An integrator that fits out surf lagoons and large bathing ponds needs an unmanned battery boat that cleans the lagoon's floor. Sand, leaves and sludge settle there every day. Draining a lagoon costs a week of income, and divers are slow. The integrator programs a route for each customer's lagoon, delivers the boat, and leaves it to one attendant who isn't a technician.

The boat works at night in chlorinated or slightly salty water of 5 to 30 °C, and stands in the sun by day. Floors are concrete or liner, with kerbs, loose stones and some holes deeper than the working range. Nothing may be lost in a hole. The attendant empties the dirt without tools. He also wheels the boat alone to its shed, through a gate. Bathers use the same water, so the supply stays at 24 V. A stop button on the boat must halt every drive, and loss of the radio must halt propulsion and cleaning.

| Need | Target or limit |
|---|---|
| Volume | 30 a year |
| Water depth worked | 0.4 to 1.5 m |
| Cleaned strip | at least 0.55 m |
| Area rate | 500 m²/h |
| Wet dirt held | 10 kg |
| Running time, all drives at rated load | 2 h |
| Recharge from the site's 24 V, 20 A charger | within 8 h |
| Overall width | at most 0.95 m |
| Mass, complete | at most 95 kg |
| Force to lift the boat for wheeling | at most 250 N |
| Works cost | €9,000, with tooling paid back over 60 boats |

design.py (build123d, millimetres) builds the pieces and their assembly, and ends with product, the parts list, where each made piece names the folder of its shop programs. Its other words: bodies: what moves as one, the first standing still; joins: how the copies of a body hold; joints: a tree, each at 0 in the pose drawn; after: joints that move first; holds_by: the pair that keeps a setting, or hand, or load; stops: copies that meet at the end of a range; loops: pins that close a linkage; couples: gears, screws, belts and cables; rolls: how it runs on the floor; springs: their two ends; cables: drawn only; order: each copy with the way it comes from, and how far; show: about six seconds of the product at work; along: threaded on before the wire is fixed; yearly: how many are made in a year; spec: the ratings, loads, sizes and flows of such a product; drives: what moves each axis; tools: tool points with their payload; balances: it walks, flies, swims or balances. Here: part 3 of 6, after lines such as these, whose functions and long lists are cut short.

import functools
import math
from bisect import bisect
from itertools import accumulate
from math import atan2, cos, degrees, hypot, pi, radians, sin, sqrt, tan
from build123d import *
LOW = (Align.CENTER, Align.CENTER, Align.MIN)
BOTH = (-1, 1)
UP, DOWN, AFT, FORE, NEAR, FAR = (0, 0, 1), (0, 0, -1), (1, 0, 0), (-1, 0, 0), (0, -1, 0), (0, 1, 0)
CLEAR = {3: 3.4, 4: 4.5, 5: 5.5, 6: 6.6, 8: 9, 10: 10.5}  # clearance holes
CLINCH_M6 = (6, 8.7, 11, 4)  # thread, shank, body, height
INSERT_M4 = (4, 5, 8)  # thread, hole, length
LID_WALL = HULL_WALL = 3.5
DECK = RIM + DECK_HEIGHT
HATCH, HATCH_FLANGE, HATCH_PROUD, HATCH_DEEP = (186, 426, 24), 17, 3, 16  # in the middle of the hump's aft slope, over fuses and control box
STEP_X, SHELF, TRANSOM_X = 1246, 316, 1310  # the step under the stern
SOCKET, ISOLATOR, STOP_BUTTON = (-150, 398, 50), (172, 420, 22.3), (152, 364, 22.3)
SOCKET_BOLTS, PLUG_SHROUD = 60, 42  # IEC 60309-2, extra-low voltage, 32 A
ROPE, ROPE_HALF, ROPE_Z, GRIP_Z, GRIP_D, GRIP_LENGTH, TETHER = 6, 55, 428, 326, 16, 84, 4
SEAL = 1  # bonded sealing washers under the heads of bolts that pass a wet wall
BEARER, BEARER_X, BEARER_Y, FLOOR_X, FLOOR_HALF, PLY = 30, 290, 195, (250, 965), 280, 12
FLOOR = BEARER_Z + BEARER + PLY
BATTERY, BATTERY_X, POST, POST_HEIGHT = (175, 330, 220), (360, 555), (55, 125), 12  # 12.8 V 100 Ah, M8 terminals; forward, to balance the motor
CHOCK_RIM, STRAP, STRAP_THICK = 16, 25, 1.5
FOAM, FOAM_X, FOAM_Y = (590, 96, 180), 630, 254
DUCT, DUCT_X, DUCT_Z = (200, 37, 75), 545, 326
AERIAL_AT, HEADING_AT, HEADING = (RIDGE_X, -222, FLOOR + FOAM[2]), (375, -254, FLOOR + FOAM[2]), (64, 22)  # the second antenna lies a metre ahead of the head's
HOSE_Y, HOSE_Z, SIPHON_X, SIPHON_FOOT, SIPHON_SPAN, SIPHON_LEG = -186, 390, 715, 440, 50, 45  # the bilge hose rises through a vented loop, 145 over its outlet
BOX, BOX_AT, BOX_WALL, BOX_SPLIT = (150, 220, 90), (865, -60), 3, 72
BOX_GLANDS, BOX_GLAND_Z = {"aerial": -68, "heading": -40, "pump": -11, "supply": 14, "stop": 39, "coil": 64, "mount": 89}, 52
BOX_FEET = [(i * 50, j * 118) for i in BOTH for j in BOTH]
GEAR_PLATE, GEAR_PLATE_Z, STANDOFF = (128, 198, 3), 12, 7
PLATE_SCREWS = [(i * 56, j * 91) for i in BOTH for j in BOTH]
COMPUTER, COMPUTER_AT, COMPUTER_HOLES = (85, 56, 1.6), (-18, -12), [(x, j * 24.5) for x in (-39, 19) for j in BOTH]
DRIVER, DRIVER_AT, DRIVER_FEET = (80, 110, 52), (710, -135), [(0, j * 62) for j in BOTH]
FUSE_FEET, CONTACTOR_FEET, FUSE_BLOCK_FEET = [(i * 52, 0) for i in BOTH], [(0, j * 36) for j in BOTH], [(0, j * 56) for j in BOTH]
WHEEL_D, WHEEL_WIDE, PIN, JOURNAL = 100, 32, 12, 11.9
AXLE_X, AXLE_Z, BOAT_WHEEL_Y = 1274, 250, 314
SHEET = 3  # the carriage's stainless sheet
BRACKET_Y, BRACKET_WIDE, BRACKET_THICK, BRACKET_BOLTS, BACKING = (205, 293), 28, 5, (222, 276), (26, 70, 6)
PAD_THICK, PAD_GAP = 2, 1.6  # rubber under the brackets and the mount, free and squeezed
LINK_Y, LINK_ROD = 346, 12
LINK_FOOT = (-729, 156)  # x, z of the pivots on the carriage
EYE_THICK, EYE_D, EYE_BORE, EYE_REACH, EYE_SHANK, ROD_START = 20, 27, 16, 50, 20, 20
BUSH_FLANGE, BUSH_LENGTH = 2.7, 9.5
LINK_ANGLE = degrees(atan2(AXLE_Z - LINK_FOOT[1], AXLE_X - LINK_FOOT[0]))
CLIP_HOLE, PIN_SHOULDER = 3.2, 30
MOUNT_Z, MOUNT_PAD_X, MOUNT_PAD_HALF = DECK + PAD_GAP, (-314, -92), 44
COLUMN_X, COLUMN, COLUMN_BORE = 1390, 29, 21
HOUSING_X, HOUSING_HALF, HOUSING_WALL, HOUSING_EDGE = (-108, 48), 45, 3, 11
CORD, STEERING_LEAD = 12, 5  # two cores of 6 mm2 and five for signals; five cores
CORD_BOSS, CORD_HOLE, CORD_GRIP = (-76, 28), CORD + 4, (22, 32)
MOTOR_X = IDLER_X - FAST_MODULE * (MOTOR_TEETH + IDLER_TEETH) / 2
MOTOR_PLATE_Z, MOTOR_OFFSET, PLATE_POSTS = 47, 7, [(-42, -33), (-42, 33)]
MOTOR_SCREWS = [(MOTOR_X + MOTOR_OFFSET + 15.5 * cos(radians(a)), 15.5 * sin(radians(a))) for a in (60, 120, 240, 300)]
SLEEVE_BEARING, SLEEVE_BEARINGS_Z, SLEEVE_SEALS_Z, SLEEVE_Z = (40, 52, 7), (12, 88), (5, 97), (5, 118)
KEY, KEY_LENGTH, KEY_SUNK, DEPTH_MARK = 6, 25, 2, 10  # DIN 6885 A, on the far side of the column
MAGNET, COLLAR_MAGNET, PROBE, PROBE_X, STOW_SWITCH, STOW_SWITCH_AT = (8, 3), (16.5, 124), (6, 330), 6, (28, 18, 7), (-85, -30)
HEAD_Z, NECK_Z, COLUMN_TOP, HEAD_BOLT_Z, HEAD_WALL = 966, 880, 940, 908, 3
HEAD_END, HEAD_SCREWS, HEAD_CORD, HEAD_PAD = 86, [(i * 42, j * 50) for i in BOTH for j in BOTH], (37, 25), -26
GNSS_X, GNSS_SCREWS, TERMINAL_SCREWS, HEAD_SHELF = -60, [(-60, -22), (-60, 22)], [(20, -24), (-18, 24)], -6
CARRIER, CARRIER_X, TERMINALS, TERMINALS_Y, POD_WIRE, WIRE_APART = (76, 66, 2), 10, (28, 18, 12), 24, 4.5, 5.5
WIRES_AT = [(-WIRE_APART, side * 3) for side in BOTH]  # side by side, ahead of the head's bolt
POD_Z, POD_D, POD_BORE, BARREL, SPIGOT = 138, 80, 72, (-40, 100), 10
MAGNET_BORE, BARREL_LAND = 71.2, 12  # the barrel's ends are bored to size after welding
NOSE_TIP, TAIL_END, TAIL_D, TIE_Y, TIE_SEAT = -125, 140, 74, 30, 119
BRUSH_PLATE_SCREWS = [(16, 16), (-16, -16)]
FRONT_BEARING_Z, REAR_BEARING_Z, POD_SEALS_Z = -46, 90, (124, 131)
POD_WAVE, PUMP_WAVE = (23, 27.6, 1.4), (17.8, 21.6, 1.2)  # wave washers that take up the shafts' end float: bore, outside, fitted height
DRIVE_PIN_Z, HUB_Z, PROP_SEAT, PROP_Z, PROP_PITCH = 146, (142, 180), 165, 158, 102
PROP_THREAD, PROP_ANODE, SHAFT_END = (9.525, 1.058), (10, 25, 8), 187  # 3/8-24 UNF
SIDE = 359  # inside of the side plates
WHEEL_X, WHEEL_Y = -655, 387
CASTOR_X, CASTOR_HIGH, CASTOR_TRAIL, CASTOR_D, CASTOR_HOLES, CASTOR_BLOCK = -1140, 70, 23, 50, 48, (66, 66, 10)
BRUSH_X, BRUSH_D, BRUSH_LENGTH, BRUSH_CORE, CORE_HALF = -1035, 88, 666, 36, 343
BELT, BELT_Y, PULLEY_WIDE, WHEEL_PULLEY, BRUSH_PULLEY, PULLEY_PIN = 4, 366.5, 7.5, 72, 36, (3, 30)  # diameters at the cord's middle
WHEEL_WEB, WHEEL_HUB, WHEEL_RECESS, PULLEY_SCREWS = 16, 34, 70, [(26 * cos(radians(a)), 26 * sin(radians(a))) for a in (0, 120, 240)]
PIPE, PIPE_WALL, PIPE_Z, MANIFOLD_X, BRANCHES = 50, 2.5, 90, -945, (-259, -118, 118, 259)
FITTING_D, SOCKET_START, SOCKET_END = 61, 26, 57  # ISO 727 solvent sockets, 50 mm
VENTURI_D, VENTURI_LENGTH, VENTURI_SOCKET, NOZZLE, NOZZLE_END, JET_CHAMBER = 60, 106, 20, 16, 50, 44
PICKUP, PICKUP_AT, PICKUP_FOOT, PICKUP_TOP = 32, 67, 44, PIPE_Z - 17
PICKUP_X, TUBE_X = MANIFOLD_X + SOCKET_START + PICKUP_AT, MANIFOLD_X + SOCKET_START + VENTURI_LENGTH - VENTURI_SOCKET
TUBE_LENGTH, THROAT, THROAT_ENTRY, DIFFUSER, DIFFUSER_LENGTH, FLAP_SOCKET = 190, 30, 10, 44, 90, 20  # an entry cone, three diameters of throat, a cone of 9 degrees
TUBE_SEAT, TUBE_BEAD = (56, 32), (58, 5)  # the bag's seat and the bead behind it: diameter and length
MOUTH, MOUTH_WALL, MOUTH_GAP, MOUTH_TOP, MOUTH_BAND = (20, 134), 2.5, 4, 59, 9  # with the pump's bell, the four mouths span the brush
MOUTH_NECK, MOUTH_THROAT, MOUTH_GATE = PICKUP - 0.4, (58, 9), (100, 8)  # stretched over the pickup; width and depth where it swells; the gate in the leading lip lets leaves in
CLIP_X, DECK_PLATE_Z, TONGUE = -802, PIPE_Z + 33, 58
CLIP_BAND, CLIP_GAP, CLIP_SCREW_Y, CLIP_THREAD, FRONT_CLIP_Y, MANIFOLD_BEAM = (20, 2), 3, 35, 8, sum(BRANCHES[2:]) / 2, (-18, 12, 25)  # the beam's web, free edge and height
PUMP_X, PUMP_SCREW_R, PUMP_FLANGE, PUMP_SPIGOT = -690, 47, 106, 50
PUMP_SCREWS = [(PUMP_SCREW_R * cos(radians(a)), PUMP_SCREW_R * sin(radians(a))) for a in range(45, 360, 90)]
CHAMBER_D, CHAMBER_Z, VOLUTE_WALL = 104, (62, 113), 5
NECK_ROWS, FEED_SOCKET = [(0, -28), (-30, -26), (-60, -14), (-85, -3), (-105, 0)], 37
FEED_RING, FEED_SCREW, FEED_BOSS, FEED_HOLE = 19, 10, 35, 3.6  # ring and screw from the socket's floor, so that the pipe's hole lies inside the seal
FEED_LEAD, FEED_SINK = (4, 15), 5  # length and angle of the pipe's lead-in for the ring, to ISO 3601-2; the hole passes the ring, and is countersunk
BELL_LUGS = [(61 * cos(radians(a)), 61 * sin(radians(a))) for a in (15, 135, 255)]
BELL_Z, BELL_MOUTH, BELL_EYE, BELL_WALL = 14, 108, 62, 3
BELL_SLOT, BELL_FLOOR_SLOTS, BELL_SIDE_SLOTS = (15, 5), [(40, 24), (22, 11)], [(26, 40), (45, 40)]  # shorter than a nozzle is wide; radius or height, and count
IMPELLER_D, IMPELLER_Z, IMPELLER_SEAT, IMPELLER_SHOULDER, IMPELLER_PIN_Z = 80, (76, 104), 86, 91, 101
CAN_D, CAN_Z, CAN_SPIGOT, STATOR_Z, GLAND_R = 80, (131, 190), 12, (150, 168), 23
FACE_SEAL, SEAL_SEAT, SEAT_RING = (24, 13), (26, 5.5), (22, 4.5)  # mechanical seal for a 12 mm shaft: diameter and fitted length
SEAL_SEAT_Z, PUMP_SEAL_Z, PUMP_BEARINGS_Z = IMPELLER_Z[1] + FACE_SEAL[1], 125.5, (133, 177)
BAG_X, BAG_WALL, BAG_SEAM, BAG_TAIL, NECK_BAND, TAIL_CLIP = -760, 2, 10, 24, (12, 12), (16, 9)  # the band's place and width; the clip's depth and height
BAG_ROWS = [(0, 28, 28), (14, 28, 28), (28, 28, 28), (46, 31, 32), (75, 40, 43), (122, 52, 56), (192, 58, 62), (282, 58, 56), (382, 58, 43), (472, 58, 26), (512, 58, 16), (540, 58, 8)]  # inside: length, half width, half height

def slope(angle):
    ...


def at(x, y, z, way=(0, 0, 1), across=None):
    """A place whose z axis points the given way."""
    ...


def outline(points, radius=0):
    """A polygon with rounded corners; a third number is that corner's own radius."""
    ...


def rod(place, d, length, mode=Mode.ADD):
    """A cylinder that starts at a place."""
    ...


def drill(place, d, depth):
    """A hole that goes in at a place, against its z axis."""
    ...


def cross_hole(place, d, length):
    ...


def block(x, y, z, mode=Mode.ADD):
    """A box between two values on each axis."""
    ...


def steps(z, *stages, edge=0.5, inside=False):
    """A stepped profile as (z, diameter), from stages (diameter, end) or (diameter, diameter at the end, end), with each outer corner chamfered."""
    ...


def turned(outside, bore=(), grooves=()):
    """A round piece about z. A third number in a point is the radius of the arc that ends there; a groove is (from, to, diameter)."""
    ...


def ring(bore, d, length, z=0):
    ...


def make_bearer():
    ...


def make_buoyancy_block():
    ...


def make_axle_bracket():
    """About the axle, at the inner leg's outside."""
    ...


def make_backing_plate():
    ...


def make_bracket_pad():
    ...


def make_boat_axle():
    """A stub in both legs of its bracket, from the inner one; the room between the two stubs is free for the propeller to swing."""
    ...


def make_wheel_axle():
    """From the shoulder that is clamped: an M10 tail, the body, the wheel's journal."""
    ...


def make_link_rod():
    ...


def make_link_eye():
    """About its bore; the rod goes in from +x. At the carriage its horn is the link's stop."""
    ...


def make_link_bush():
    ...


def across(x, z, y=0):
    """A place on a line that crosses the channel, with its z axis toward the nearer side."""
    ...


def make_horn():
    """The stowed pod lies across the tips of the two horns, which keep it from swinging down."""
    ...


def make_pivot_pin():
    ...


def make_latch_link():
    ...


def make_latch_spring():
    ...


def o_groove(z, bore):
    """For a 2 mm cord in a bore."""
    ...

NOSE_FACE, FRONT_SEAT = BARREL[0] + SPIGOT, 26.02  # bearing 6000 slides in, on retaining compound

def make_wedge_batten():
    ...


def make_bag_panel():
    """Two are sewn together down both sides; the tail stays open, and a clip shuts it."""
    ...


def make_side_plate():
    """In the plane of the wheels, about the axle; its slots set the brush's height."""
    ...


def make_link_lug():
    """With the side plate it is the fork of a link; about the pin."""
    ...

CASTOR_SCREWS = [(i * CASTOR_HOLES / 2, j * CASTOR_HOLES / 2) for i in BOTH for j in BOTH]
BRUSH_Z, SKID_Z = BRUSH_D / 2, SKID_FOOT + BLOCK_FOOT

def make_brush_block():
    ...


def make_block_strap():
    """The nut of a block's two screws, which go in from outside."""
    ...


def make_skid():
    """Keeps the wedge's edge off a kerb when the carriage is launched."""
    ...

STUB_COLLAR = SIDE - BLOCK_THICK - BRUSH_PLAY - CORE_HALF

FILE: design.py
BRUSH_STUB, DRIVE_STUB = (dict(outside=steps(-24, (PIN + 0.1, 0), (18, STUB_COLLAR), (JOURNAL, end))) for end in (SIDE + 0.5 - CORE_HALF, BELT_Y + PULLEY_WIDE / 2 - CORE_HALF))


def make_brush_stub():
    return turned(**BRUSH_STUB)


def make_drive_stub():
    with BuildPart() as stub:
        add(turned(**DRIVE_STUB))
        cross_hole(at(0, 0, BELT_Y - CORE_HALF, AFT), PULLEY_PIN[0], 2 * PIN)
    return stub.part


def pulley(d):
    """About the middle of its round groove."""
    with BuildPart() as piece:
        add(turned(steps(-PULLEY_WIDE / 2, (d + BELT, PULLEY_WIDE / 2), edge=0.3)))
        with BuildSketch(Plane.XZ):
            with Locations((d / 2 + BELT / 2 + 0.1, 0)):
                SlotCenterToCenter(BELT, BELT + 0.2)
        revolve(axis=Axis.Z, mode=Mode.SUBTRACT)
    return piece.part


def make_brush_pulley():
    """Its cross pin lies under the groove."""
    with BuildPart() as piece:
        add(pulley(BRUSH_PULLEY))
        cross_hole(at(0, 0, 0), PIN + 0.1, 2 * PULLEY_WIDE)
        cross_hole(at(0, 0, 0, AFT), PULLEY_PIN[0], 2 * BRUSH_PULLEY)
    return piece.part


PULLEY_SPIGOT, PULLEY_SINK = WHEEL_Y - WHEEL_WEB / 2 - BELT_Y, 4


def make_wheel_pulley():
    """Its spigot centres in the wheel's recess, and is screwed to the web."""
    with BuildPart() as piece:
        add(pulley(WHEEL_PULLEY))
        rod(at(0, 0, PULLEY_WIDE / 2), WHEEL_RECESS - 0.3, PULLEY_SPIGOT - PULLEY_WIDE / 2)
        cross_hole(at(0, 0, 0), WHEEL_HUB + 2, 3 * PULLEY_SPIGOT)
        for x, y in PULLEY_SCREWS:
            cross_hole(at(x, y, 0), 3.9, 3 * PULLEY_SPIGOT)
            drill(at(x, y, -PULLEY_WIDE / 2, DOWN), 7.6, PULLEY_SINK)
    return piece.part


# ================================================================ pipes and pump
INNER_PIPE = BRANCHES[2] - 2 * SOCKET_START
OUTER_PIPE = BRANCHES[3] - BRANCHES[2] - 2 * SOCKET_START
FEED_PIPE = PUMP_X + NECK_ROWS[-1][0] - MANIFOLD_X - SOCKET_START
PICKUP_LENGTH = PICKUP_TOP - PICKUP_FOOT


def pipe(length):
    return ring(PIPE - 2 * PIPE_WALL, PIPE, length)


def make_inner_pipe():
    return pipe(INNER_PIPE)


def make_outer_pipe():
    return pipe(OUTER_PIPE)


FEED_TUBE = dict(outside=steps(0, (PIPE, FEED_PIPE - FEED_LEAD[0]), (PIPE, PIPE - 2 * FEED_LEAD[0] * slope(FEED_LEAD[1]), FEED_PIPE), edge=0), bore=steps(0, (PIPE - 2 * PIPE_WALL, FEED_PIPE), edge=0))


def make_feed_pipe():
    """A screw through the volute's socket holds it, and the manifold, against the water's pressure."""
    with BuildPart() as feed:
        add(turned(**FEED_TUBE))
        with Locations(at(-PIPE / 2, 0, FEED_PIPE - FEED_SCREW, FORE)):
            CounterSinkHole(FEED_HOLE / 2, FEED_SINK / 2, 2 * PIPE_WALL, 90)
    return feed.part


SEAT_START = BAG_X - TUBE_X - 2
BEAD_END = SEAT_START + TUBE_SEAT[1] + TUBE_BEAD[1]
OUTLET_TUBE = dict(outside=steps(0, (PIPE, SEAT_START), (TUBE_SEAT[0], BEAD_END - TUBE_BEAD[1]), (TUBE_BEAD[0], BEAD_END - 2), (TUBE_BEAD[0], PIPE, BEAD_END + 4), (PIPE, TUBE_LENGTH)),
                   bore=steps(0, (JET_CHAMBER, THROAT, THROAT_ENTRY), (THROAT, TUBE_LENGTH - DIFFUSER_LENGTH), (THROAT, DIFFUSER, TUBE_LENGTH), edge=0, inside=True))


def make_outlet_tube():
    """The Venturi's throat and diffuser; the bag's neck is banded on ahead of its bead, and its tail lies inside the bag."""
    return turned(**OUTLET_TUBE)


def make_pickup():
    return ring(PICKUP - 4, PICKUP, PICKUP_LENGTH)


@functools.cache
def mouth_body(wall):
    """The room inside a suction mouth, about its lip; grown by the wall it is the outside."""
    flare, neck = PICKUP_FOOT - MOUTH_GAP, MOUTH_NECK + 2 * wall
    with BuildPart() as mouth:
        for z, (deep, wide), walls in ((wall, MOUTH, 2), (flare - MOUTH_THROAT[1], (MOUTH[0], MOUTH_THROAT[0]), 3), (flare, (PICKUP + 0.6, PICKUP + 4), 2)):
            with BuildSketch(Plane.XY.offset(z)):
                RectangleRounded(deep + 2 * wall, wide + walls * wall, deep / 2 - 1 + wall)
        loft(ruled=True)
        for end in (0, -1) if wall else ():
            extrude(mouth.faces().sort_by(Axis.Z)[end], amount=wall)
        rod(at(0, 0, flare + wall), neck, MOUTH_TOP - PICKUP_FOOT - wall)
    return mouth.part


def mouth_gate():
    """The opening in the leading lip."""
    wide, high = MOUTH_GATE
    with BuildPart() as gate:
        with BuildSketch(Plane.YZ):
            add(outline([(-wide / 2 - high, 0), (wide / 2 + high, 0), (wide / 2, high, 6), (-wide / 2, high, 6)]))
        extrude(amount=-MOUTH[0])
    return gate.part


def make_suction_mouth():
    """A rubber fishtail that spreads a pickup's draught over its lane, and folds back over a stone or a kerb."""
    with BuildPart() as mouth:
        add(mouth_body(MOUTH_WALL))
        add([mouth_body(0), mouth_gate()], mode=Mode.SUBTRACT)
    return mouth.part


VENTURI_SHOULDER = SOCKET_END - SOCKET_START + 3
VENTURI = dict(outside=steps(0, (PIPE, VENTURI_SHOULDER), (PIPE, VENTURI_D, VENTURI_SHOULDER + 8), (VENTURI_D, VENTURI_LENGTH)),
               bore=steps(0, (44, NOZZLE, NOZZLE_END - 8), (NOZZLE, NOZZLE_END), (JET_CHAMBER, VENTURI_LENGTH - VENTURI_SOCKET), (PIPE + 0.1, VENTURI_LENGTH), edge=0, inside=True))


def make_venturi():
    """The jet crosses a suction chamber, which the pickup enters from -x; the outlet tube is cemented into its socket."""
    with BuildPart() as venturi:
        add(turned(**VENTURI))
        rod(at(0, 0, PICKUP_AT, FORE), PICKUP + 0.1, VENTURI_D, Mode.SUBTRACT)
    return venturi.part


def outlet_neck(d):
    with BuildPart() as neck:
        for x, y in NECK_ROWS:
            with BuildSketch(Plane((x, y, PIPE_Z), x_dir=DOWN, z_dir=FORE)):
                Circle(d / 2)
        loft()
    return neck.part


def make_volute():
    """About the pump's axis, at the floor."""
    (z0, z1), socket = CHAMBER_Z, at(NECK_ROWS[-1][0], 0, PIPE_Z, FORE)
    with BuildPart() as volute:
        rod(at(0, 0, z0), CHAMBER_D + 2 * VOLUTE_WALL, DECK_PLATE_Z - z0)
        for x, y in BELL_LUGS:
            rod(at(x, y, z0), 13, 16)
        add(outlet_neck(PIPE + 2))
        rod(socket * Pos(0, 0, -3), FITTING_D, FEED_SOCKET + 3)
        rod(at(NECK_ROWS[-1][0] - FEED_SCREW, 0, PIPE_Z - FEED_BOSS), 11, 8)
        add(outlet_neck(PIPE - 6), mode=Mode.SUBTRACT)
        add(socket * turned(steps(0, (PIPE + 0.5, FEED_RING - 2), (PIPE + 4.8, FEED_RING + 2), (PIPE + 0.5, FEED_SOCKET), edge=0.6, inside=True)[1:]), mode=Mode.SUBTRACT)
        rod(socket, PIPE + 0.5, 2, Mode.SUBTRACT)
        drill(at(NECK_ROWS[-1][0] - FEED_SCREW, 0, PIPE_Z - FEED_BOSS, DOWN), 2.8, 14)
        rod(at(0, 0, z0), CHAMBER_D, z1 - z0, Mode.SUBTRACT)
        drill(at(0, 0, DECK_PLATE_Z), PUMP_SPIGOT + 0.5, 20)
        for x, y in PUMP_SCREWS:
            drill(at(x, y, DECK_PLATE_Z), 6, 8.5)
        for x, y in BELL_LUGS:
            drill(at(x, y, z0, DOWN), 2.8, 12)
    return volute.part


def make_inlet_bell():
    """Closes the volute from below, and is the pump's strainer. Of its 80 cm2 of slots, 55 are in its side, which leaves on the floor can't cover."""
    top, lid = CHAMBER_Z[0], CHAMBER_Z[0] - 4
    with BuildPart() as bell:
        add(turned([(BELL_Z, BELL_MOUTH - 2), (BELL_Z + 1, BELL_MOUTH), (lid, BELL_MOUTH), (lid, CHAMBER_D + 2 * VOLUTE_WALL), (top, CHAMBER_D + 2 * VOLUTE_WALL), (top, CHAMBER_D - 0.7), (top + 2.5, CHAMBER_D - 0.7), (top + 3, CHAMBER_D - 1.7)],
                   [(BELL_Z, 10), (BELL_Z + BELL_WALL, 10), (BELL_Z + BELL_WALL, BELL_MOUTH - 2 * BELL_WALL), (lid, BELL_MOUTH - 2 * BELL_WALL), (lid, BELL_EYE + 8), (top, BELL_EYE), (top + 3, BELL_EYE)]))
        for x, y in BELL_LUGS:
            rod(at(x, y, lid), 13, 4)
            drill(at(x, y, top), 3.9, 4)
        with BuildSketch(Plane.XY.offset(BELL_Z)):
            for r, count in BELL_FLOOR_SLOTS:
                with PolarLocations(r, count):
                    SlotOverall(*BELL_SLOT)
        extrude(amount=BELL_WALL, mode=Mode.SUBTRACT)
        with BuildSketch(*[Rot(0, 0, 360 * k / count) * at(BELL_MOUTH / 2, 0, z, AFT) for z, count in BELL_SIDE_SLOTS for k in range(count)]):
            SlotOverall(*BELL_SLOT)
        extrude(amount=-BELL_WALL - 1, mode=Mode.SUBTRACT)
    return bell.part

def make_impeller():
    """Open, with three vanes swept back; it stands clear of the bell so that grit passes."""
    (z0, z1), r = IMPELLER_Z, IMPELLER_D / 2
    with BuildPart() as impeller:
        with BuildSketch(Plane.XY.offset(z0)):
            with PolarLocations(0, 3):
                SlotArc(Edge.make_three_point_arc((14, 0), (23, 16), (13, 35)), 4)
        extrude(amount=z1 - z0 - 1)
        rod(at(0, 0, z1 - 4), IMPELLER_D, 4)
        rod(at(0, 0, IMPELLER_SEAT), 28, z1 - IMPELLER_SEAT)
        drill(at(0, 0, z1), PIN + 0.3, z1 - IMPELLER_SHOULDER)
        drill(at(0, 0, z1), 8.4, z1 - z0)
        block((-10.5, 10.5), (-1.65, 1.65), (IMPELLER_PIN_Z - 1.5, z1), Mode.SUBTRACT)
    return impeller.part


BASE_Z, PUMP_RING_Z = DECK_PLATE_Z + SHEET, CAN_Z[0] + 4
PUMP_BASE = dict(outside=steps(CHAMBER_Z[1], (PUMP_SPIGOT, BASE_Z), (PUMP_FLANGE, CAN_Z[0]), (69.92, CAN_Z[0] + CAN_SPIGOT)),
                 bore=steps(CHAMBER_Z[1], (SEAL_SEAT[0], SEAL_SEAT_Z + SEAL_SEAT[1]), (18.5, PUMP_SEAL_Z), (22, PUMP_BEARINGS_Z[0]), (28.02, CAN_Z[0] + CAN_SPIGOT), inside=True), grooves=[o_groove(PUMP_RING_Z, 70)])
PUMP_CAN = dict(outside=steps(CAN_Z[0], (PUMP_FLANGE, CAN_Z[0] + 5), (CAN_D, CAN_Z[1] - 3), (CAN_D, CAN_D - 6, CAN_Z[1])),
                bore=steps(CAN_Z[0], (70.04, STATOR_Z[1]), (66.5, PUMP_BEARINGS_Z[1]), (22.02, CAN_Z[1]), inside=True)[:-2]
                + [(PUMP_BEARINGS_Z[1] + PUMP_WAVE[2] + rise, d) for rise, d in ((7, 22.02), (7, 17), (8, 17), (8, 0))] + [(CAN_Z[1], 0)])
PUMP_LAND = 11.95  # the bearing slides over the seals' lands, and is tight on its own seat only
PUMP_SHAFT = dict(outside=steps(IMPELLER_SEAT - 14, (8, IMPELLER_SHOULDER), (PUMP_LAND, PUMP_BEARINGS_Z[0] - 0.5), (PUMP_LAND, 12.01, PUMP_BEARINGS_Z[0] + 0.5), (12.01, PUMP_BEARINGS_Z[0] + 8),
                                (16, STATOR_Z[0] - 2), (44, STATOR_Z[0]), (39.97, STATOR_Z[1]), (11.5, PUMP_BEARINGS_Z[1]), (8.006, PUMP_BEARINGS_Z[1] + 7)),
                  grooves=[(IMPELLER_SHOULDER - 2.5, IMPELLER_SHOULDER, 6.2)])
GLAND_THREAD = (20, 1.5)


def pump_flange(profile):
    add(turned(**profile))
    for x, y in PUMP_SCREWS:
        drill(at(x, y, CAN_Z[0] + 5), CLEAR[5], 12)


def make_pump_base():
    with BuildPart() as base:
        pump_flange(PUMP_BASE)
    return base.part


def make_pump_can():
    with BuildPart() as can:
        pump_flange(PUMP_CAN)
        drill(at(GLAND_R, 0, CAN_Z[1]), GLAND_THREAD[0], 14)
    return can.part


def make_pump_shaft():
    with BuildPart() as shaft:
        add(turned(**PUMP_SHAFT))
        cross_hole(at(0, 0, IMPELLER_PIN_Z, AFT), 3, 20)
    return shaft.part


# ================================================================ standard parts
def hexagon(across_flats, z0, z1, mode=Mode.ADD):
    add(Solid.extrude(Face(Wire.make_polygon([(across_flats / sqrt(3) * cos(k * pi / 3), across_flats / sqrt(3) * sin(k * pi / 3), z0) for k in range(6)])), (0, 0, z1 - z0)), mode=mode)


@functools.cache
def cap_screw(d, length):
    with BuildPart() as screw:
        add(turned([(-length, d - 1), (0.5 - length, d), (0, d), (0, {5: 8.5, 6: 10}[d]), (d, {5: 8.5, 6: 10}[d])]))
        hexagon(d - 1, d / 2, d, Mode.SUBTRACT)
    return screw.part


@functools.cache
def button_screw(d, length):
    head, high = {3: 5.7, 4: 7.6, 5: 9.5, 6: 10.5, 8: 14}[d], 0.55 * d
    with BuildPart() as screw:
        add(turned([(-length, d - 0.8), (0.4 - length, d), (0, d), (0, head), (0.1 * d, head), (high, 0.8 * d, d)]))
        hexagon(0.62 * d, 0.2 * d, high, Mode.SUBTRACT)
    return screw.part


@functools.cache
def tapping_screw(d, length):
    head, high = 1.9 * d, 0.82 * d
    with BuildPart() as screw:
        add(turned([(-length, 0.2 * d), (0.8 * d - length, d), (0, d), (0, head), (0.55 * high, head), (high, 1.25 * d)]))
        for x, y in ((0.5 * d, 0.1 * d), (0.1 * d, 0.5 * d)):
            block((-x, x), (-y, y), (high / 2, high), Mode.SUBTRACT)
    return screw.part


def wood_screw(d, length):
    return turned([(-length, 0.3), (1.2 * d - length, d), (-d / 2, d), (0, 2 * d)])


@functools.cache
def nut(d, across_flats, high, collar=0):
    with BuildPart() as piece:
        hexagon(across_flats, 0, high)
        if collar:
            rod(at(0, 0, high), across_flats - 0.8, collar)
        drill(at(0, 0, 20), d, 20)
    return piece.part


def lock_nut(d):
    return nut(d, *{4: (7, 3.2, 1.8), 5: (8, 4.7, 1.5), 6: (10, 5.2, 1.8), 8: (13, 6.8, 2.4), 10: (16, 8.4, 3)}[d])


@functools.cache
def washer(d):
    return ring(*{8: (8.4, 16, 1.6), 12: (13, 24, 2.5)}[d])


def dowel(d, length):
    return turned(steps(0, (d, length), edge=0.3))


def spring_pin(d, length):
    """ISO 8752, about its middle."""
    with BuildPart() as pin:
        add(turned(steps(-length / 2, (d, length / 2), edge=0.4), [(-length / 2, 0.6 * d), (length / 2, 0.6 * d)]))
        block((0, d), (-0.25, 0.25), (-length, length), Mode.SUBTRACT)
    return pin.part


def wave_washer(bore, d, high, thick=0.3):
    """Three waves, at its fitted height."""
    turns, wave = [radians(10 * k) for k in range(36)], (high - thick) / 2
    rims = [Edge.make_spline([(r * cos(a), r * sin(a), wave + wave * cos(3 * a)) for a in turns], periodic=True) for r in (bore / 2, d / 2)]
    with BuildPart() as spring:
        extrude(Face.make_surface_from_curves(*rims), amount=thick, dir=UP)
    return spring.part


def make_column_key():
    with BuildPart() as key:
        with BuildSketch():
            SlotOverall(KEY_LENGTH, KEY)
        extrude(amount=KEY)
    return key.part


def e_clip(groove, d, thick):
    with BuildPart() as clip:
        add(ring(groove, d, thick))
        block((0, d), (-0.42 * groove, 0.42 * groove), (0, thick), Mode.SUBTRACT)
    return clip.part


def bearing_rings(bore, d, wide):
    """Inner and outer ring."""
    split_d = bore + 0.32 * (d - bore)
    return ring(bore, split_d, wide), ring(split_d + 0.1, d, wide)


def lip_seal(bore, d, wide):
    return turned([(0, d), (wide, d)], [(0, bore + 2), (wide - 2.5, bore + 2), (wide - 1.5, bore - 0.4), (wide - 1, bore - 0.4), (wide, bore + 1.5)])


def o_ring(bore, cord):
    with BuildPart() as seal:
        Torus((bore + cord) / 2, cord / 2)
    return seal.part


def gland(d, across_flats, bore):
    """Its thread points to -z."""
    with BuildPart() as piece:
        add(turned([(-8, d), (0, d), (0, d - 1), (7, d - 1), (7, across_flats), (19, across_flats), (25, d - 1, 8)]))
        hexagon(across_flats, 0, 3.5)
        hexagon(across_flats + 0.1, 8, 16)
        cross_hole(at(0, 0, 0), bore, 60)
    return piece.part


def make_cord_grip():
    """Its cone stands on z = 0 and its lip lies behind the wall."""
    return turned([(-HOUSING_WALL - 2, CORD_HOLE), (-HOUSING_WALL, CORD_HOLE + 2), (-HOUSING_WALL, CORD_HOLE), (0, CORD_HOLE), (0, CORD_GRIP[0]), (CORD_GRIP[1], CORD + 3)],
                  [(-HOUSING_WALL - 2, CORD), (CORD_GRIP[1], CORD)])


def grommet(cable):
    """Its groove fits a hole 2 mm over the cable; the wall's outside is z = 0."""
    outside = steps(-HOUSING_WALL - 1.2, (cable + 4, -HOUSING_WALL), (cable + 2, 0), (cable + 4, 1.2), edge=0)
    return turned(outside, steps(-HOUSING_WALL - 1.2, (cable, 1.2), edge=0))


def make_column_bung():
    """Seals the two wires and holds the depth switch in the column's top, which is z = 0."""
    with BuildPart() as bung:
        add(turned([(-14, COLUMN_BORE - 1), (-10, COLUMN_BORE + 1.4), (0, COLUMN_BORE + 1.4)]))
        for x, y in WIRES_AT:
            drill(at(x, y, 0), POD_WIRE, 14)
        drill(at(PROBE_X, 0, 0), PROBE[0] - 0.3, 14)
    return bung.part


def bonded_seal(d):
    return ring(*{5: (5.7, 10), 6: (6.7, 11)}[d], SEAL)


def clinch_nut(d, shank, body, high):
    return turned(steps(-0.9, (shank, 0), (body, high), edge=0), [(-0.9, d), (high, d)])


def make_elbow_gland():
    with BuildPart() as piece:
        rod(at(0, 0, -9), GLAND_THREAD[0], 9)
        rod(at(0, 0, 0), 24, 29)
        fillet(piece.edges().sort_by(Axis.Z)[-1], 7)
        rod(at(0, 0, ELBOW_HIGH, AFT), 20, 18)
        add(at(18, 0, ELBOW_HIGH, AFT) * turned([(0, 24), (12, 24), (18, 18, 8)]))
        drill(at(0, 0, ELBOW_HIGH), PUMP_CABLE + 0.4, 40)
        rod(at(-4, 0, ELBOW_HIGH - 0.5, AFT), PUMP_CABLE - 2, 12, Mode.SUBTRACT)
        rod(at(8, 0, ELBOW_HIGH, AFT), PUMP_CABLE + 0.2, 34, Mode.SUBTRACT)
    return piece.part


ELBOW_HIGH, PUMP_CABLE = 16, 13


def make_r_clip():
    """For a 12 mm pin along z; the straight leg lies along x."""
    with BuildPart() as clip:
        with BuildLine() as wire:
            FilletPolyline((-18, 0), (38, 0), (38, 17), (24, 17), (14, 4.5), (5, 7.6), (-5, 7.6), (-12, 5), (-20, 11), radius=5)
        with BuildSketch(Plane.YZ.offset(-18)):
            Circle(1.5)
        sweep(path=wire.wire())
    return clip.part


def make_link_pin():
    """A shoulder screw, about the end of its shoulder."""
    with BuildPart() as pin:
        add(turned(steps(-16, (10, 0), (PIN - 0.03, PIN_SHOULDER), (18, PIN_SHOULDER + 9), edge=0.4), grooves=[(-2.5, 0, 7.8)]))
        hexagon(6, PIN_SHOULDER + 4, PIN_SHOULDER + 9, Mode.SUBTRACT)
    return pin.part


def make_wing_screw():
    with BuildPart() as screw:
        add(turned([(-25, 5), (-24.5, 6), (0, 6), (0, 12), (9, 10)]))
        with BuildSketch(Plane.XZ):
            add(outline([(-5, 2, 0), (5, 2, 0), (18, 12, 3), (14, 19, 3), (0, 9, 3), (-14, 19, 3), (-18, 12, 3)]))
        extrude(amount=1.5, both=True)
    return screw.part


# ================================================================ bought units
def make_wheel_centre():
    half = WHEEL_WIDE / 2
    with BuildPart() as centre:
        add(turned(steps(-half, (WHEEL_D - 12, half)), steps(-half, (PIN + 0.1, half), inside=True)))
        for way in (UP, DOWN):
            add(at(0, 0, 0, way) * turned([(WHEEL_WEB / 2, WHEEL_RECESS), (half, WHEEL_RECESS + 8)], [(WHEEL_WEB / 2, WHEEL_HUB), (half, WHEEL_HUB - 6)]), mode=Mode.SUBTRACT)
        for x, y in PULLEY_SCREWS:  # blind pilot holes in the inner face
            drill(at(x, y, -WHEEL_WEB / 2, DOWN), 2.8, WHEEL_WEB - 3)
    return centre.part


def make_wheel_tread():
    half = WHEEL_WIDE / 2 - 1
    return turned([(-half, WHEEL_D - 7), (5 - half, WHEEL_D, 6), (half - 5, WHEEL_D), (half, WHEEL_D - 7, 6)], [(-half, WHEEL_D - 12), (half, WHEEL_D - 12)])


def make_castor_plate():
    with BuildPart() as plate:
        with BuildSketch():
            RectangleRounded(60, 60, 5)
            with Locations(*CASTOR_SCREWS):
                Circle(3.1, mode=Mode.SUBTRACT)
        extrude(amount=-2)
        add(turned(steps(-14, (16, -12), (10, -7), (40, -2), edge=0)))
    return plate.part


def make_castor_fork():
    axle = (CASTOR_TRAIL, CASTOR_D / 2 - CASTOR_HIGH)
    with BuildPart() as fork:
        with BuildSketch(Plane.XZ):
            add(outline([(-16, -9), (-16, -18, 4), (axle[0] - 4, axle[1] - 9, 6), (axle[0] + 9, axle[1] - 4, 6), (20, -9)]))
        extrude(amount=14.5, both=True)
        block((-30, 40), (-12.6, 12.6), (-60, -11.9), Mode.SUBTRACT)
        rod(at(0, 0, -11.9), 40, 4.8)
        drill(at(0, 0, 0), 10.1, 13)
        rod(at(axle[0], -16, axle[1], FAR), 6, 32)
    return fork.part


def make_castor_wheel():
    return turned(steps(-12.5, (14, -10), (CASTOR_D, 10), (14, 12.5), edge=1), [(-12.5, 6.1), (12.5, 6.1)])


def make_brush_roller():
    """A core with nineteen staggered rings of twelve tufts, along z."""
    rings, tuft = 19, 26
    r, pitch = BRUSH_D / 2, (BRUSH_LENGTH - tuft) / (rings - 1)
    corners = [(d * cos(radians(a + b)), d * sin(radians(a + b))) for a in range(0, 360, 30) for d, b in ((BRUSH_CORE / 2 - 1, -7), (r, -4), (r, 0), (BRUSH_CORE / 2 - 1, 7))]
    star = Solid.extrude(Face(Wire.make_polygon(corners)), (0, 0, tuft))
    with BuildPart() as brush:
        add([Pos(0, 0, k * pitch - BRUSH_LENGTH / 2) * Rot(0, 0, 15 * (k % 2)) * star for k in range(rings)] + [Solid.make_cylinder(BRUSH_CORE / 2, 2 * CORE_HALF, Plane.XY.offset(-CORE_HALF))], clean=False)
        for way in (UP, DOWN):
            drill(at(0, 0, 0, way) * Pos(0, 0, CORE_HALF), PIN, 28)
    return brush.part


BELT_CENTRES = hypot(WHEEL_X - BRUSH_X, WHEEL_D / 2 - BRUSH_Z)
BELT_RISE = degrees(atan2(WHEEL_D / 2 - BRUSH_Z, WHEEL_X - BRUSH_X))


def make_brush_belt():
    """About the brush's pulley, with the wheel's on +x."""
    lean = math.asin((BRUSH_PULLEY - WHEEL_PULLEY) / 2 / BELT_CENTRES)
    front, rear = ((x + d / 2 * sin(lean), d / 2 * cos(lean)) for x, d in ((0, BRUSH_PULLEY), (BELT_CENTRES, WHEEL_PULLEY)))
    with BuildPart() as belt:
        with BuildLine() as middle:
            Line(front, rear)
            ThreePointArc(rear, (BELT_CENTRES + WHEEL_PULLEY / 2, 0), (rear[0], -rear[1]))
            Line((rear[0], -rear[1]), (front[0], -front[1]))
            ThreePointArc((front[0], -front[1]), (-BRUSH_PULLEY / 2, 0), front)
        with BuildSketch(Plane((*front, 0), z_dir=(cos(lean), -sin(lean), 0))):
            Circle(BELT / 2)
        sweep(path=middle.wire())
    return belt.part


def make_pipe_tee():
    with BuildPart() as tee:
        for way, d in ((NEAR, 56), (FAR, 56), (AFT, 54)):
            add(at(0, 0, 0, way) * turned([(0, d), (SOCKET_START + 3, d), (SOCKET_START + 5, FITTING_D), (SOCKET_END, FITTING_D)]))
        for way, d in ((NEAR, 45), (FAR, 45), (AFT, 44)):
            add(at(0, 0, 0, way) * turned([(0, d), (SOCKET_START, d), (SOCKET_START, PIPE + 0.1), (SOCKET_END, PIPE + 0.1)]), mode=Mode.SUBTRACT)
    return tee.part


def make_pipe_elbow():
    """Its sockets face +x and +y."""
    with BuildPart() as elbow:
        with BuildSketch(Plane.XZ.offset(-SOCKET_START)):
            Circle(25.5)
            Circle(22, mode=Mode.SUBTRACT)
        revolve(axis=Axis((SOCKET_START, SOCKET_START, 0), UP), revolution_arc=90)
        for way in (AFT, FAR):
            add(at(0, 0, 0, way) * turned([(SOCKET_START, 50.6), (SOCKET_START + 5, FITTING_D), (SOCKET_END, FITTING_D)], [(SOCKET_START, PIPE + 0.1), (SOCKET_END, PIPE + 0.1)]))
    return elbow.part


CLIP_EAR = CLIP_GAP / 2 + 2 * CLIP_BAND[1]


def clip_half(ear, hole):
    """The upper half of a two-screw clamp, about the pipe, which runs along x."""
    wide, thick = CLIP_BAND
    with BuildPart() as half:
        with BuildSketch(Plane.YZ):
            Circle(PIPE / 2 + thick)
            Rectangle(2 * CLIP_SCREW_Y + 14, CLIP_GAP + 2 * ear)
            Circle(PIPE / 2, mode=Mode.SUBTRACT)
            with Locations((0, CLIP_GAP / 2)):
                Rectangle(3 * PIPE, PIPE, align=(Align.CENTER, Align.MAX), mode=Mode.SUBTRACT)
        extrude(amount=wide / 2, both=True)
        for side in BOTH:
            cross_hole(at(0, side * CLIP_SCREW_Y, 0), hole, 2 * CLIP_EAR)
    return half.part


def make_pipe_clip():
    """Its ears are tapped M6, and its boss M8."""
    with BuildPart() as clip:
        add(clip_half(2 * CLIP_BAND[1], 6))
        hexagon(14, PIPE / 2 + 0.1, DECK_PLATE_Z - PIPE_Z)
        drill(at(0, 0, DECK_PLATE_Z - PIPE_Z), CLIP_THREAD, 12)
    return clip.part


def make_clip_strap():
    return clip_half(CLIP_BAND[1], CLEAR[6])


def hose_clamp(d, wide):
    """Drawn tight on a hose of that diameter."""
    with BuildPart() as band:
        add(ring(d - 0.6, d + 1.4, wide))
        block((-0.75 * wide, 0.75 * wide), (d / 2, d / 2 + 8), (1, wide - 1))
    return band.part


def make_neck_band():
    """Shut on the bag's neck; its lever lies past centre on top, at +x, where a hand reaches it from above."""
    r, wide = TUBE_SEAT[0] / 2 + BAG_WALL, NECK_BAND[1]
    with BuildPart() as band:
        add(ring(2 * r - 0.6, 2 * r + 1.4, wide))
        with BuildSketch(Plane.XY.offset(1)):
            SlotArc(CenterArc((0, 0), r + 5, -30, 75, mode=Mode.PRIVATE), 2)
            with PolarLocations(r + 2.8, 1, -24):
                Rectangle(5, 9)
        extrude(amount=wide - 2)
    return band.part


def make_tail_clip():
    """About the end of the bag's tail, which it squeezes."""
    (deep, high), half = TAIL_CLIP, BAG_ROWS[-1][1] + BAG_WALL + BAG_SEAM
    with BuildPart() as clip:
        with BuildSketch(Plane.XZ):
            with Locations((3 - deep / 2, 0)):
                RectangleRounded(deep, high, 3)
            Rectangle(deep, 2 * BAG_WALL - 0.6, align=(Align.MAX, Align.CENTER), mode=Mode.SUBTRACT)
        extrude(amount=half, both=True)
    return clip.part


def make_flap_valve():
    with BuildPart() as valve:
        add(turned(steps(-FLAP_SOCKET, (PIPE + 5, 6), (PIPE, 8))))
        add(turned(steps(-FLAP_SOCKET, (PIPE + 0.1, 0), (DIFFUSER, 6), edge=0)), mode=Mode.SUBTRACT)
        rod(at(PIPE / 2 - 1, -7, 8, FAR), 5, 14)
    return valve.part


def make_face_seal():
    """Bellows, spring and face, which turn with the shaft; it stands on the impeller."""
    d, long = FACE_SEAL
    return turned(steps(0, (d, long - 3), (d - 5, long)), steps(0, (PIN - 0.4, long - 4), (PIN + 1.5, long), edge=0))


def make_seat_cup():
    """It grips the seat, and is squeezed into the pump's base."""
    (d, long), (seat_d, seat_long) = SEAL_SEAT, SEAT_RING
    return turned(steps(0, (d + 0.6, long)), steps(0, (seat_d, seat_long), (seat_d - 4, long), edge=0))


def make_pump_stator():
    low, high = STATOR_Z
    return turned(steps(low - 5, (65, low), (70, high), (65, high + 5), edge=0), steps(low - 5, (54, low), (51, high), (54, high + 5), edge=0))


def make_pump_rotor():
    return ring(40, 49.8, STATOR_Z[1] - STATOR_Z[0], STATOR_Z[0])


ARMATURE_Z, COMMUTATOR_Z = (22, 82), (-22, 6)


def make_pod_magnet():
    with BuildPart() as magnet:
        with BuildSketch(Plane.XZ):
            with Locations((26.6, ARMATURE_Z[0])):
                Rectangle(MAGNET_BORE / 2 - 26.65, ARMATURE_Z[1] - ARMATURE_Z[0], align=Align.MIN)
        revolve(axis=Axis.Z, revolution_arc=130)
    return magnet.part


def make_armature():
    (z0, z1), (c0, c1) = ARMATURE_Z, COMMUTATOR_Z
    with BuildPart() as armature:
        add(turned([(c0, 23), (c0 + 3, 28), (c1, 28), (c1 + 4, 40), (z0, 46), (z0, 52), (z1, 52), (z1, 46), (z1 + 6, 38)], [(c0, 14), (z1 + 6, 14)]))
        with BuildSketch(Plane.XY.offset(z0)):
            with PolarLocations(26, 12):
                Rectangle(4, 2.4)
        extrude(amount=z1 - z0, mode=Mode.SUBTRACT)
    return armature.part


def make_armature_shaft():
    with BuildPart() as shaft:
        add(turned(steps(FRONT_BEARING_Z, (10, FRONT_BEARING_Z + 8), (14, REAR_BEARING_Z), (12, PROP_SEAT - 2), (PROP_THREAD[0], SHAFT_END))))
        cross_hole(at(0, 0, DRIVE_PIN_Z, AFT), 4, 20)
    return shaft.part


def make_brush_plate():
    """The brushes lie at the sides, which leaves the room under the boss to their two wires."""
    with BuildPart() as plate:
        add(ring(32, 68, 3, NOSE_FACE))
        for side in BOTH:
            block((-10, 10), (side * 17, side * 26), (NOSE_FACE + 3, COMMUTATOR_Z[1] - 2))
            block((-4, 4), (side * 14.05, side * 18), (COMMUTATOR_Z[0] + 4, COMMUTATOR_Z[1] - 6))
            drill(at(0, side * TIE_Y, NOSE_FACE + 3), CLEAR[5], 3)
        for x, y in BRUSH_PLATE_SCREWS:
            drill(at(x, y, NOSE_FACE + 3), CLEAR[3], 3)
    return plate.part


def make_steering_motor():
    """Its face lies on z = 0 and its shaft points down."""
    with BuildPart() as motor:
        add(Pos(MOTOR_OFFSET, 0, 0) * turned(steps(0, (37, 24), (34.5, 54.8), (13, 58))))
        rod(at(0, 0, 0, DOWN), 12, 6)
        drill(at(0, 0, 4), 6.05, 10)
        for x, y in MOTOR_SCREWS:
            drill(at(x - MOTOR_X, y, 0, DOWN), 3, 4)
        for side in BOTH:
            block((MOTOR_OFFSET - 1.5, MOTOR_OFFSET + 1.5), (side * 12, side * 12.6), (54, 60.8))
    return motor.part


def make_steering_motor_shaft():
    with BuildPart() as shaft:
        rod(at(0, 0, -21), 6, 24.95)
        block((-4, -2.5), (-4, 4), (-21, -9), Mode.SUBTRACT)
    return shaft.part


def module(size, feet=(), foot=5, hole=4.5, radius=3):
    """A housed unit standing on z = 0, with pierced feet."""
    with BuildPart() as unit:
        Box(*size, align=LOW)
        fillet(unit.edges().filter_by(Axis.Z), radius)
        for x, y in feet:
            reach = (x * 0.6, y) if abs(x) > size[0] / 2 else (x, y * 0.6)
            with BuildSketch():
                SlotCenterPoint(((x + reach[0]) / 2, (y + reach[1]) / 2), (x, y), 2.6 * hole)
            extrude(amount=foot)
            drill(at(x, y, foot), hole, foot)
    return unit.part


def with_studs(unit, spots, z, d, high):
    with BuildPart() as part:
        add(unit)
        for x, y in spots:
            add(Pos(x, y, z) * turned(steps(0, (1.8 * d, high / 2), (d, high), edge=0)))
    return part.part


FUSE_STUDS, FUSE_TOP, CONTACTOR_STUDS, CONTACTOR_TOP, BLOCK_TOP = [(-35, 0), (35, 0)], 40, [(0, -12), (0, 12)], 62, 38
BLOCK_STUDS = {"plus": (-32, -25), "minus": (-32, 5), "live": (-32, 32), "keyed": (0, -12), "charge": (0, 32), "bilge": (0, 5), "pump": (32, -34), "motor plus": (32, -12), "motor minus": (32, 10), "logic": (32, 32)}


def make_main_fuse():
    return with_studs(module((92, 32, FUSE_TOP - 16), FUSE_FEET), FUSE_STUDS, FUSE_TOP - 16, 8, 16)


def make_contactor():
    return with_studs(module((44, 56, CONTACTOR_TOP - 14), CONTACTOR_FEET, radius=12), CONTACTOR_STUDS, CONTACTOR_TOP - 14, 8, 14)


def make_fuse_block():
    return with_studs(module((94, 96, BLOCK_TOP - 10), FUSE_BLOCK_FEET), BLOCK_STUDS.values(), BLOCK_TOP - 10, 6, 10)


def make_pump_driver():
    """Potted, with fins between its two leads."""
    with BuildPart() as driver:
        add(module(DRIVER, DRIVER_FEET))
        with BuildSketch(Plane.XY.offset(DRIVER[2])):
            with GridLocations(0, 8, 1, 9):
                Rectangle(DRIVER[0], 5.5)
        extrude(amount=-24, mode=Mode.SUBTRACT)
    return driver.part


def make_battery():
    """Plus is the post at +y."""
    with BuildPart() as battery:
        add(module(BATTERY, radius=8))
        fillet(battery.edges().group_by(Axis.Z)[-1], 4)
        for side in BOTH:
            rod(at(POST[0], side * POST[1], BATTERY[2]), 22, POST_HEIGHT + 8)  # post, lug and bolt under their boot
    return battery.part


def make_battery_strap():
    high = BATTERY[2] + PLY
    with BuildPart() as strap:
        with BuildSketch(Plane.YZ):
            with Locations((0, high / 2 - PLY)):
                RectangleRounded(BATTERY[1] + 2 * STRAP_THICK, high + 2 * STRAP_THICK, 4 + STRAP_THICK)
                RectangleRounded(BATTERY[1], high, 4, mode=Mode.SUBTRACT)
        extrude(amount=STRAP / 2, both=True)
        block((-16, 16), (-22, 22), (BATTERY[2] + 0.5, BATTERY[2] + 9))  # cam buckle
    return strap.part


def make_cable_duct():
    with BuildPart() as duct:
        Box(*DUCT)
        Box(DUCT[0], DUCT[1] - 3, DUCT[2] - 3, mode=Mode.SUBTRACT)
    return duct.part


def make_control_box():
    inner = (BOX[0] - 2 * BOX_WALL, BOX[1] - 2 * BOX_WALL, BOX[2])
    with BuildPart() as box:
        add(module((*BOX[:2], BOX_SPLIT), BOX_FEET, radius=8))
        add(Pos(0, 0, BOX_WALL) * module(inner, radius=5), mode=Mode.SUBTRACT)
        for x, y in PLATE_SCREWS:
            rod(at(x, y, BOX_WALL), 10, GEAR_PLATE_Z - GEAR_PLATE[2] - BOX_WALL)
            drill(at(x, y, GEAR_PLATE_Z - GEAR_PLATE[2]), 4, 7.5)
        for x, y in BOX_LID_SCREWS:
            rod(at(x, y, BOX_SPLIT - 10), 9, 10)
            drill(at(x, y, BOX_SPLIT), 4, 9)
        for y in BOX_GLANDS.values():
            drill(at(BOX[0] / 2, y, BOX_GLAND_Z, AFT), 16, BOX_WALL)
    return box.part


BOX_LID_SCREWS = [(i * (BOX[0] / 2 - 5.5), j * (BOX[1] / 2 - 5.5)) for i in BOTH for j in BOTH]


def make_box_lid():
    high = BOX[2] - BOX_SPLIT
    with BuildPart() as lid:
        add(module((*BOX[:2], high), radius=8))
        add(module((BOX[0] - 2 * BOX_WALL, BOX[1] - 2 * BOX_WALL, high - BOX_WALL), radius=5), mode=Mode.SUBTRACT)
        for x, y in BOX_LID_SCREWS:
            rod(at(x, y, 0), 9, high)
            drill(at(x, y, high), CLEAR[4], high)
    return lid.part


def small_board(size, holes, parts):
    """A bought circuit board; parts are (x, y, length, width, height)."""
    with BuildPart() as board:
        add(module(size, radius=2))
        for x, y, long, wide, high in parts:
            block((x - long / 2, x + long / 2), (y - wide / 2, y + wide / 2), (size[2], size[2] + high))
        for x, y in holes:
            drill(at(x, y, size[2]), 3.2, size[2])
    return board.part


def make_route_computer():
    return small_board(COMPUTER, COMPUTER_HOLES, [(-12, -2, 16, 16, 8), (-10, 23, 46, 5, 9), (33, -18, 19, 15, 15), (33, 0, 19, 15, 15), (33, 18, 19, 15, 13), (-28, -8, 12, 18, 5)])


def make_gnss_receiver():
    return small_board((40, 54, 2), [(x - GNSS_X, y) for x, y in GNSS_SCREWS], [(0, 0, 34, 34, 9)])


def make_heading_receiver():
    d, high = HEADING
    return turned([(0, d), (high - 8, d), (high, d - 16, 8)])


def make_head_terminals():
    """About the column: the pod's wires rise through its hole, and the cord's cores through its notch."""
    with BuildPart() as carrier:
        add(Pos(CARRIER_X, 0, 0) * small_board(CARRIER, [(x - CARRIER_X, y) for x, y in TERMINAL_SCREWS], [(-CARRIER_X, TERMINALS_Y, *TERMINALS), (27, -6, 10, 14, 6)]))
        drill(at(0, 0, CARRIER[2]), COLUMN_BORE + 3, CARRIER[2])
        block((HEAD_CORD[0] - CORD, CARRIER[0]), (HEAD_CORD[1] - CORD, CARRIER[1]), (0, CARRIER[2]), Mode.SUBTRACT)
    return carrier.part


def make_aerial():
    return turned([(0, 30), (9, 30), (12, 12), (40, 10), (130, 6)])


def make_bilge_pump():
    with BuildPart() as pump:
        add(turned(steps(0, (58, 22), (48, 70), (48, 36, 78), edge=1)))
        rod(at(0, 0, 32, NEAR), 14, 42)
    return pump.part


def make_vented_loop():
    """About the ends of its hose tails; the air valve on its crest breaks a siphon, and its plate lies on the foam."""
    r, back = SIPHON_SPAN / 2, FOAM[1] / 2 - FOAM_Y - HOSE_Y
    with BuildPart() as loop:
        with BuildLine(Plane.XZ) as way:
            Line((-r, 0), (-r, SIPHON_LEG))
            ThreePointArc((-r, SIPHON_LEG), (0, SIPHON_LEG + r), (r, SIPHON_LEG))
            Line((r, SIPHON_LEG), (r, 0))
        with BuildSketch():
            with Locations((-r, 0)):
                Circle(7)
                Circle(5, mode=Mode.SUBTRACT)
        sweep(path=way.wire())
        add(turned(steps(SIPHON_LEG + r + 5.5, (8, SIPHON_LEG + r + 12), (16, SIPHON_LEG + r + 22))))
        block((-r - 10, r + 10), (back, back + 3), (-50, SIPHON_LEG - 3))
        for side in BOTH:
            block((side * r - 2, side * r + 2), (back, -5.5), (SIPHON_LEG - 18, SIPHON_LEG - 3))
    return loop.part


def hatch_slab(grow, z0, z1, mode=Mode.ADD):
    """The hatch's outline, grown from its spigot's."""
    with BuildPart(mode=Mode.PRIVATE) as slab:
        with BuildSketch(Plane.XY.offset(z0)):
            RectangleRounded(HATCH[0] + 2 * grow, HATCH[1] + 2 * grow, HATCH[2] + grow)
        extrude(amount=z1 - z0)
    add(slab.part, mode=mode)


def make_hatch_frame():
    """Its flange is bedded on the lid, whose outside is z = 0."""
    with BuildPart() as frame:
        hatch_slab(HATCH_FLANGE, 0, HATCH_PROUD)
        chamfer(frame.edges().group_by(Axis.Z)[-1], HATCH_PROUD - 1)
        hatch_slab(0, -HATCH_DEEP, 0)
        hatch_slab(-3, 3 - HATCH_DEEP, HATCH_PROUD, Mode.SUBTRACT)
        hatch_slab(-10, -HATCH_DEEP, 0, Mode.SUBTRACT)
    return frame.part


def make_hatch_cover():
    with BuildPart() as cover:
        hatch_slab(-3.5, 3 - HATCH_DEEP, HATCH_PROUD)
        hatch_slab(-9, 3 - HATCH_DEEP, 0, Mode.SUBTRACT)
        for side in BOTH:
            y = side * (HATCH[1] / 2 - 40)
            rod(at(0, y, -10), 46, 10)
            drill(at(0, y, HATCH_PROUD), 40, 10)
            block((-20.5, 20.5), (y - 3, y + 3), (-8, HATCH_PROUD))
    return cover.part


FLAP = Location(Plane((-42, 0, 80), x_dir=(-0.24, 0, 0.97), z_dir=(-0.97, 0, -0.24)))


def make_pump_socket():
    """Its flange lies on the bow wall; the open flap hangs below, toward -x."""
    with BuildPart() as socket:
        add(module((SOCKET_BOLTS + 15, SOCKET_BOLTS + 15, 6), radius=7))
        add(turned(steps(-34, (SOCKET[2] - 2, 0), (62, 44), edge=1.5)))
        for i in BOTH:
            for j in BOTH:
                drill(at(i * SOCKET_BOLTS / 2, j * SOCKET_BOLTS / 2, 6), CLEAR[5], 6)
        block((-46, -28), (-12, 12), (30, 43))
        with BuildSketch(Plane.XZ):
            add(outline([(-39, 36), (-40, 56), (-47, 56), (-47, 36)]))
        extrude(amount=10, both=True)
        add(FLAP * turned(steps(0, (62, 7), (62, 48, 11), edge=1)))
        rod(FLAP * at(30, 0, 3.5, AFT), 4, 7)  # stud for the cap's strap
        drill(at(0, 0, 44), PLUG_SHROUD, 36)
    return socket.part


def make_plug_cap():
    """The plug's own cap, which hangs on a strap from the flap."""
    with BuildPart() as cap:
        add(at(-72, 0, 128, (-0.96, 0, 0.28)) * turned([(-6, 22), (0, 26), (3, 46), (6, 54), (20, 54)]))
        add(at(-72, 0, 128, (-0.96, 0, 0.28)) * Pos(0, 0, 9) * turned([(0, 46), (11, 46)]), mode=Mode.SUBTRACT)
        with BuildSketch(Plane.XZ):
            add(outline([(-69, 122), (-69, 131), (-50, 118), (-49, 109), (-57, 107)]))
        extrude(amount=7, both=True)
        add(make_pump_socket(), mode=Mode.SUBTRACT)
    return cap.part


def make_pump_plug():
    with BuildPart() as plug:
        add(turned([(10, PLUG_SHROUD), (44, PLUG_SHROUD), (44, 66), (46, 68), (62, 68), (64, 58), (80, 56), (122, 44), (122, 38), (125, 38), (125, 42), (144, 38), (150, 26, 8)]))
        with BuildSketch(Plane.XY.offset(126)):
            with PolarLocations(22.5, 8):
                Circle(3.5)
        extrude(amount=20, mode=Mode.SUBTRACT)
        drill(at(0, 0, 150), PUMP_CABLE + 0.2, 12)
    return plug.part


def make_isolator():
    """Goes in from behind the wall, whose outside is z = 0."""
    with BuildPart() as switch:
        add(turned(steps(-48, (42, -HULL_WALL), (22, 20), edge=0.8)))
        for side in BOTH:
            rod(at(0, side * 11, -62), 8, 14)
        drill(at(0, 0, 20), 12, 12)
    return switch.part


def make_isolator_key():
    with BuildPart() as key:
        rod(at(0, 0, 8), 12, 24)
        with BuildSketch(Plane.YZ):
            add(outline([(-9, 27), (34, 30), (34, 43), (-9, 43)], 4))
        extrude(amount=4, both=True)
    return key.part


def make_stop_button():
    return turned(steps(-47, (21, -14), (22, 0), (29.5, 11), (14, 20), edge=0.5))


def make_stop_head():
    return turned([(20, 28), (21, 32), (30, 32), (37, 12, 14)])


def make_charge_socket():
    return turned(steps(-22, (20, 0), (27, 4), (24, 20), edge=1))


def make_vent_plug():
    return turned([(-10, 16), (0, 16), (0, 26), (9, 26), (14, 14, 8)], [(-10, 8), (14, 8)])


def make_bilge_outlet():
    with BuildPart() as outlet:
        add(turned([(-32, 12), (-30, 14), (-14, 14), (-14, 16), (0, 16), (0, 28), (3, 26), (3, 17), (37, 17), (38, 15)], [(-32, 9), (38, 9)]))
        hexagon(21, 3, 11)
        cross_hole(at(0, 0, 0), 9, 40)
    return outlet.part


def make_rope_knot():
    return turned([(0, 10), (13, 10, 7)], [(0, ROPE), (13, ROPE)])


# ================================================================ places
ON_DECK = Pos(COLUMN_X, 0, DECK)
MOUNT = Pos(COLUMN_X, 0, MOUNT_Z)
POD = at(COLUMN_X, 0, POD_Z, AFT)
HEAD = Pos(COLUMN_X, 0, HEAD_Z)
PUMP = Pos(PUMP_X, 0, 0)
CASTOR = Pos(CASTOR_X, 0, CASTOR_HIGH)
CONTROL_BOX = Pos(*BOX_AT, FLOOR)
LINK = Location((LINK_FOOT[0], 0, LINK_FOOT[1]), (0, -LINK_ANGLE, 0))
UPRIGHT = Rot(90, 0, 0)  # a flat piece's y becomes the height
BOARD_Z = GEAR_PLATE_Z + STANDOFF

LUG_Y = LINK_Y - EYE_THICK / 2 - BUSH_FLANGE - 0.3 - SHEET / 2
CLIPS = [Pos(CLIP_X, y, PIPE_Z) for y in BRANCHES] + [Pos(MANIFOLD_X, side * FRONT_CLIP_Y, PIPE_Z) * Rot(0, 0, 90) for side in BOTH]
PROBE_TOP = COLUMN_TOP + 3
BOAT_WASHERS_Y = (BOAT_WHEEL_Y + WHEEL_WIDE / 2 + 0.3, LINK_Y + EYE_THICK / 2 + BUSH_FLANGE + 0.3)

if __name__ == "__main__":
    wheel_centre, wheel_tread, r_clip, link_eye, link_bush = make_wheel_centre(), make_wheel_tread(), make_r_clip(), make_link_eye(), make_link_bush()
    side_plate, link_lug, brush_block, skid, magnet = make_side_plate(), make_link_lug(), make_brush_block(), make_skid(), turned(steps(0, MAGNET, edge=0))
    wheel_axle, axle_bracket, backing_plate, link_rod, link_pin = make_wheel_axle(), make_axle_bracket(), make_backing_plate(), make_link_rod(), make_link_pin()
    pipe_tee, pipe_elbow, pipe_clip, inner_pipe, outer_pipe = make_pipe_tee(), make_pipe_elbow(), make_pipe_clip(), make_inner_pipe(), make_outer_pipe()
    venturi, pickup, outlet_tube, bag_panel, neck_band = make_venturi(), make_pickup(), make_outlet_tube(), make_bag_panel(), make_neck_band()
    clip_strap, tail_clip, on_pulley = make_clip_strap(), make_tail_clip(), across(WHEEL_X, WHEEL_D / 2, BELT_Y)
    suction_mouth, mouth_band, flap_valve = make_suction_mouth(), hose_clamp(MOUTH_NECK + 2 * MOUTH_WALL, MOUTH_BAND), make_flap_valve()
    boat_axle, block_strap, insert_4 = make_boat_axle(), make_block_strap(), ring(*INSERT_M4, -INSERT_M4[2])
    bracket_pad, batten, bearer, foam, battery, strap = make_bracket_pad(), make_wedge_batten(), make_bearer(), make_buoyancy_block(), make_battery(), make_battery_strap()
    horn, pivot_pin, latch_link, latch_spring, pod_magnet = make_horn(), make_pivot_pin(), make_latch_link(), make_latch_spring(), make_pod_magnet()
    bearing_608, bearing_6000, bearing_6001, sleeve_bearing = bearing_rings(8, 22, 7), bearing_rings(10, 26, 8), bearing_rings(12, 28, 8), bearing_rings(*SLEEVE_BEARING)
    shaft_seal, sleeve_seal, pod_ring, gland_16, cord_grip = lip_seal(12, 22, 7), lip_seal(40, 52, 5), o_ring(69, 2), gland(16, 19, 8.4), make_cord_grip()
    seal_5, seal_6, clinch_6, duct = bonded_seal(5), bonded_seal(6), clinch_nut(*CLINCH_M6), make_cable_duct()
    bracket_bolts = [at(AXLE_X, side * y, SHELF - PAD_GAP - BRACKET_THICK, DOWN) for side in BOTH for y in BRACKET_BOLTS]
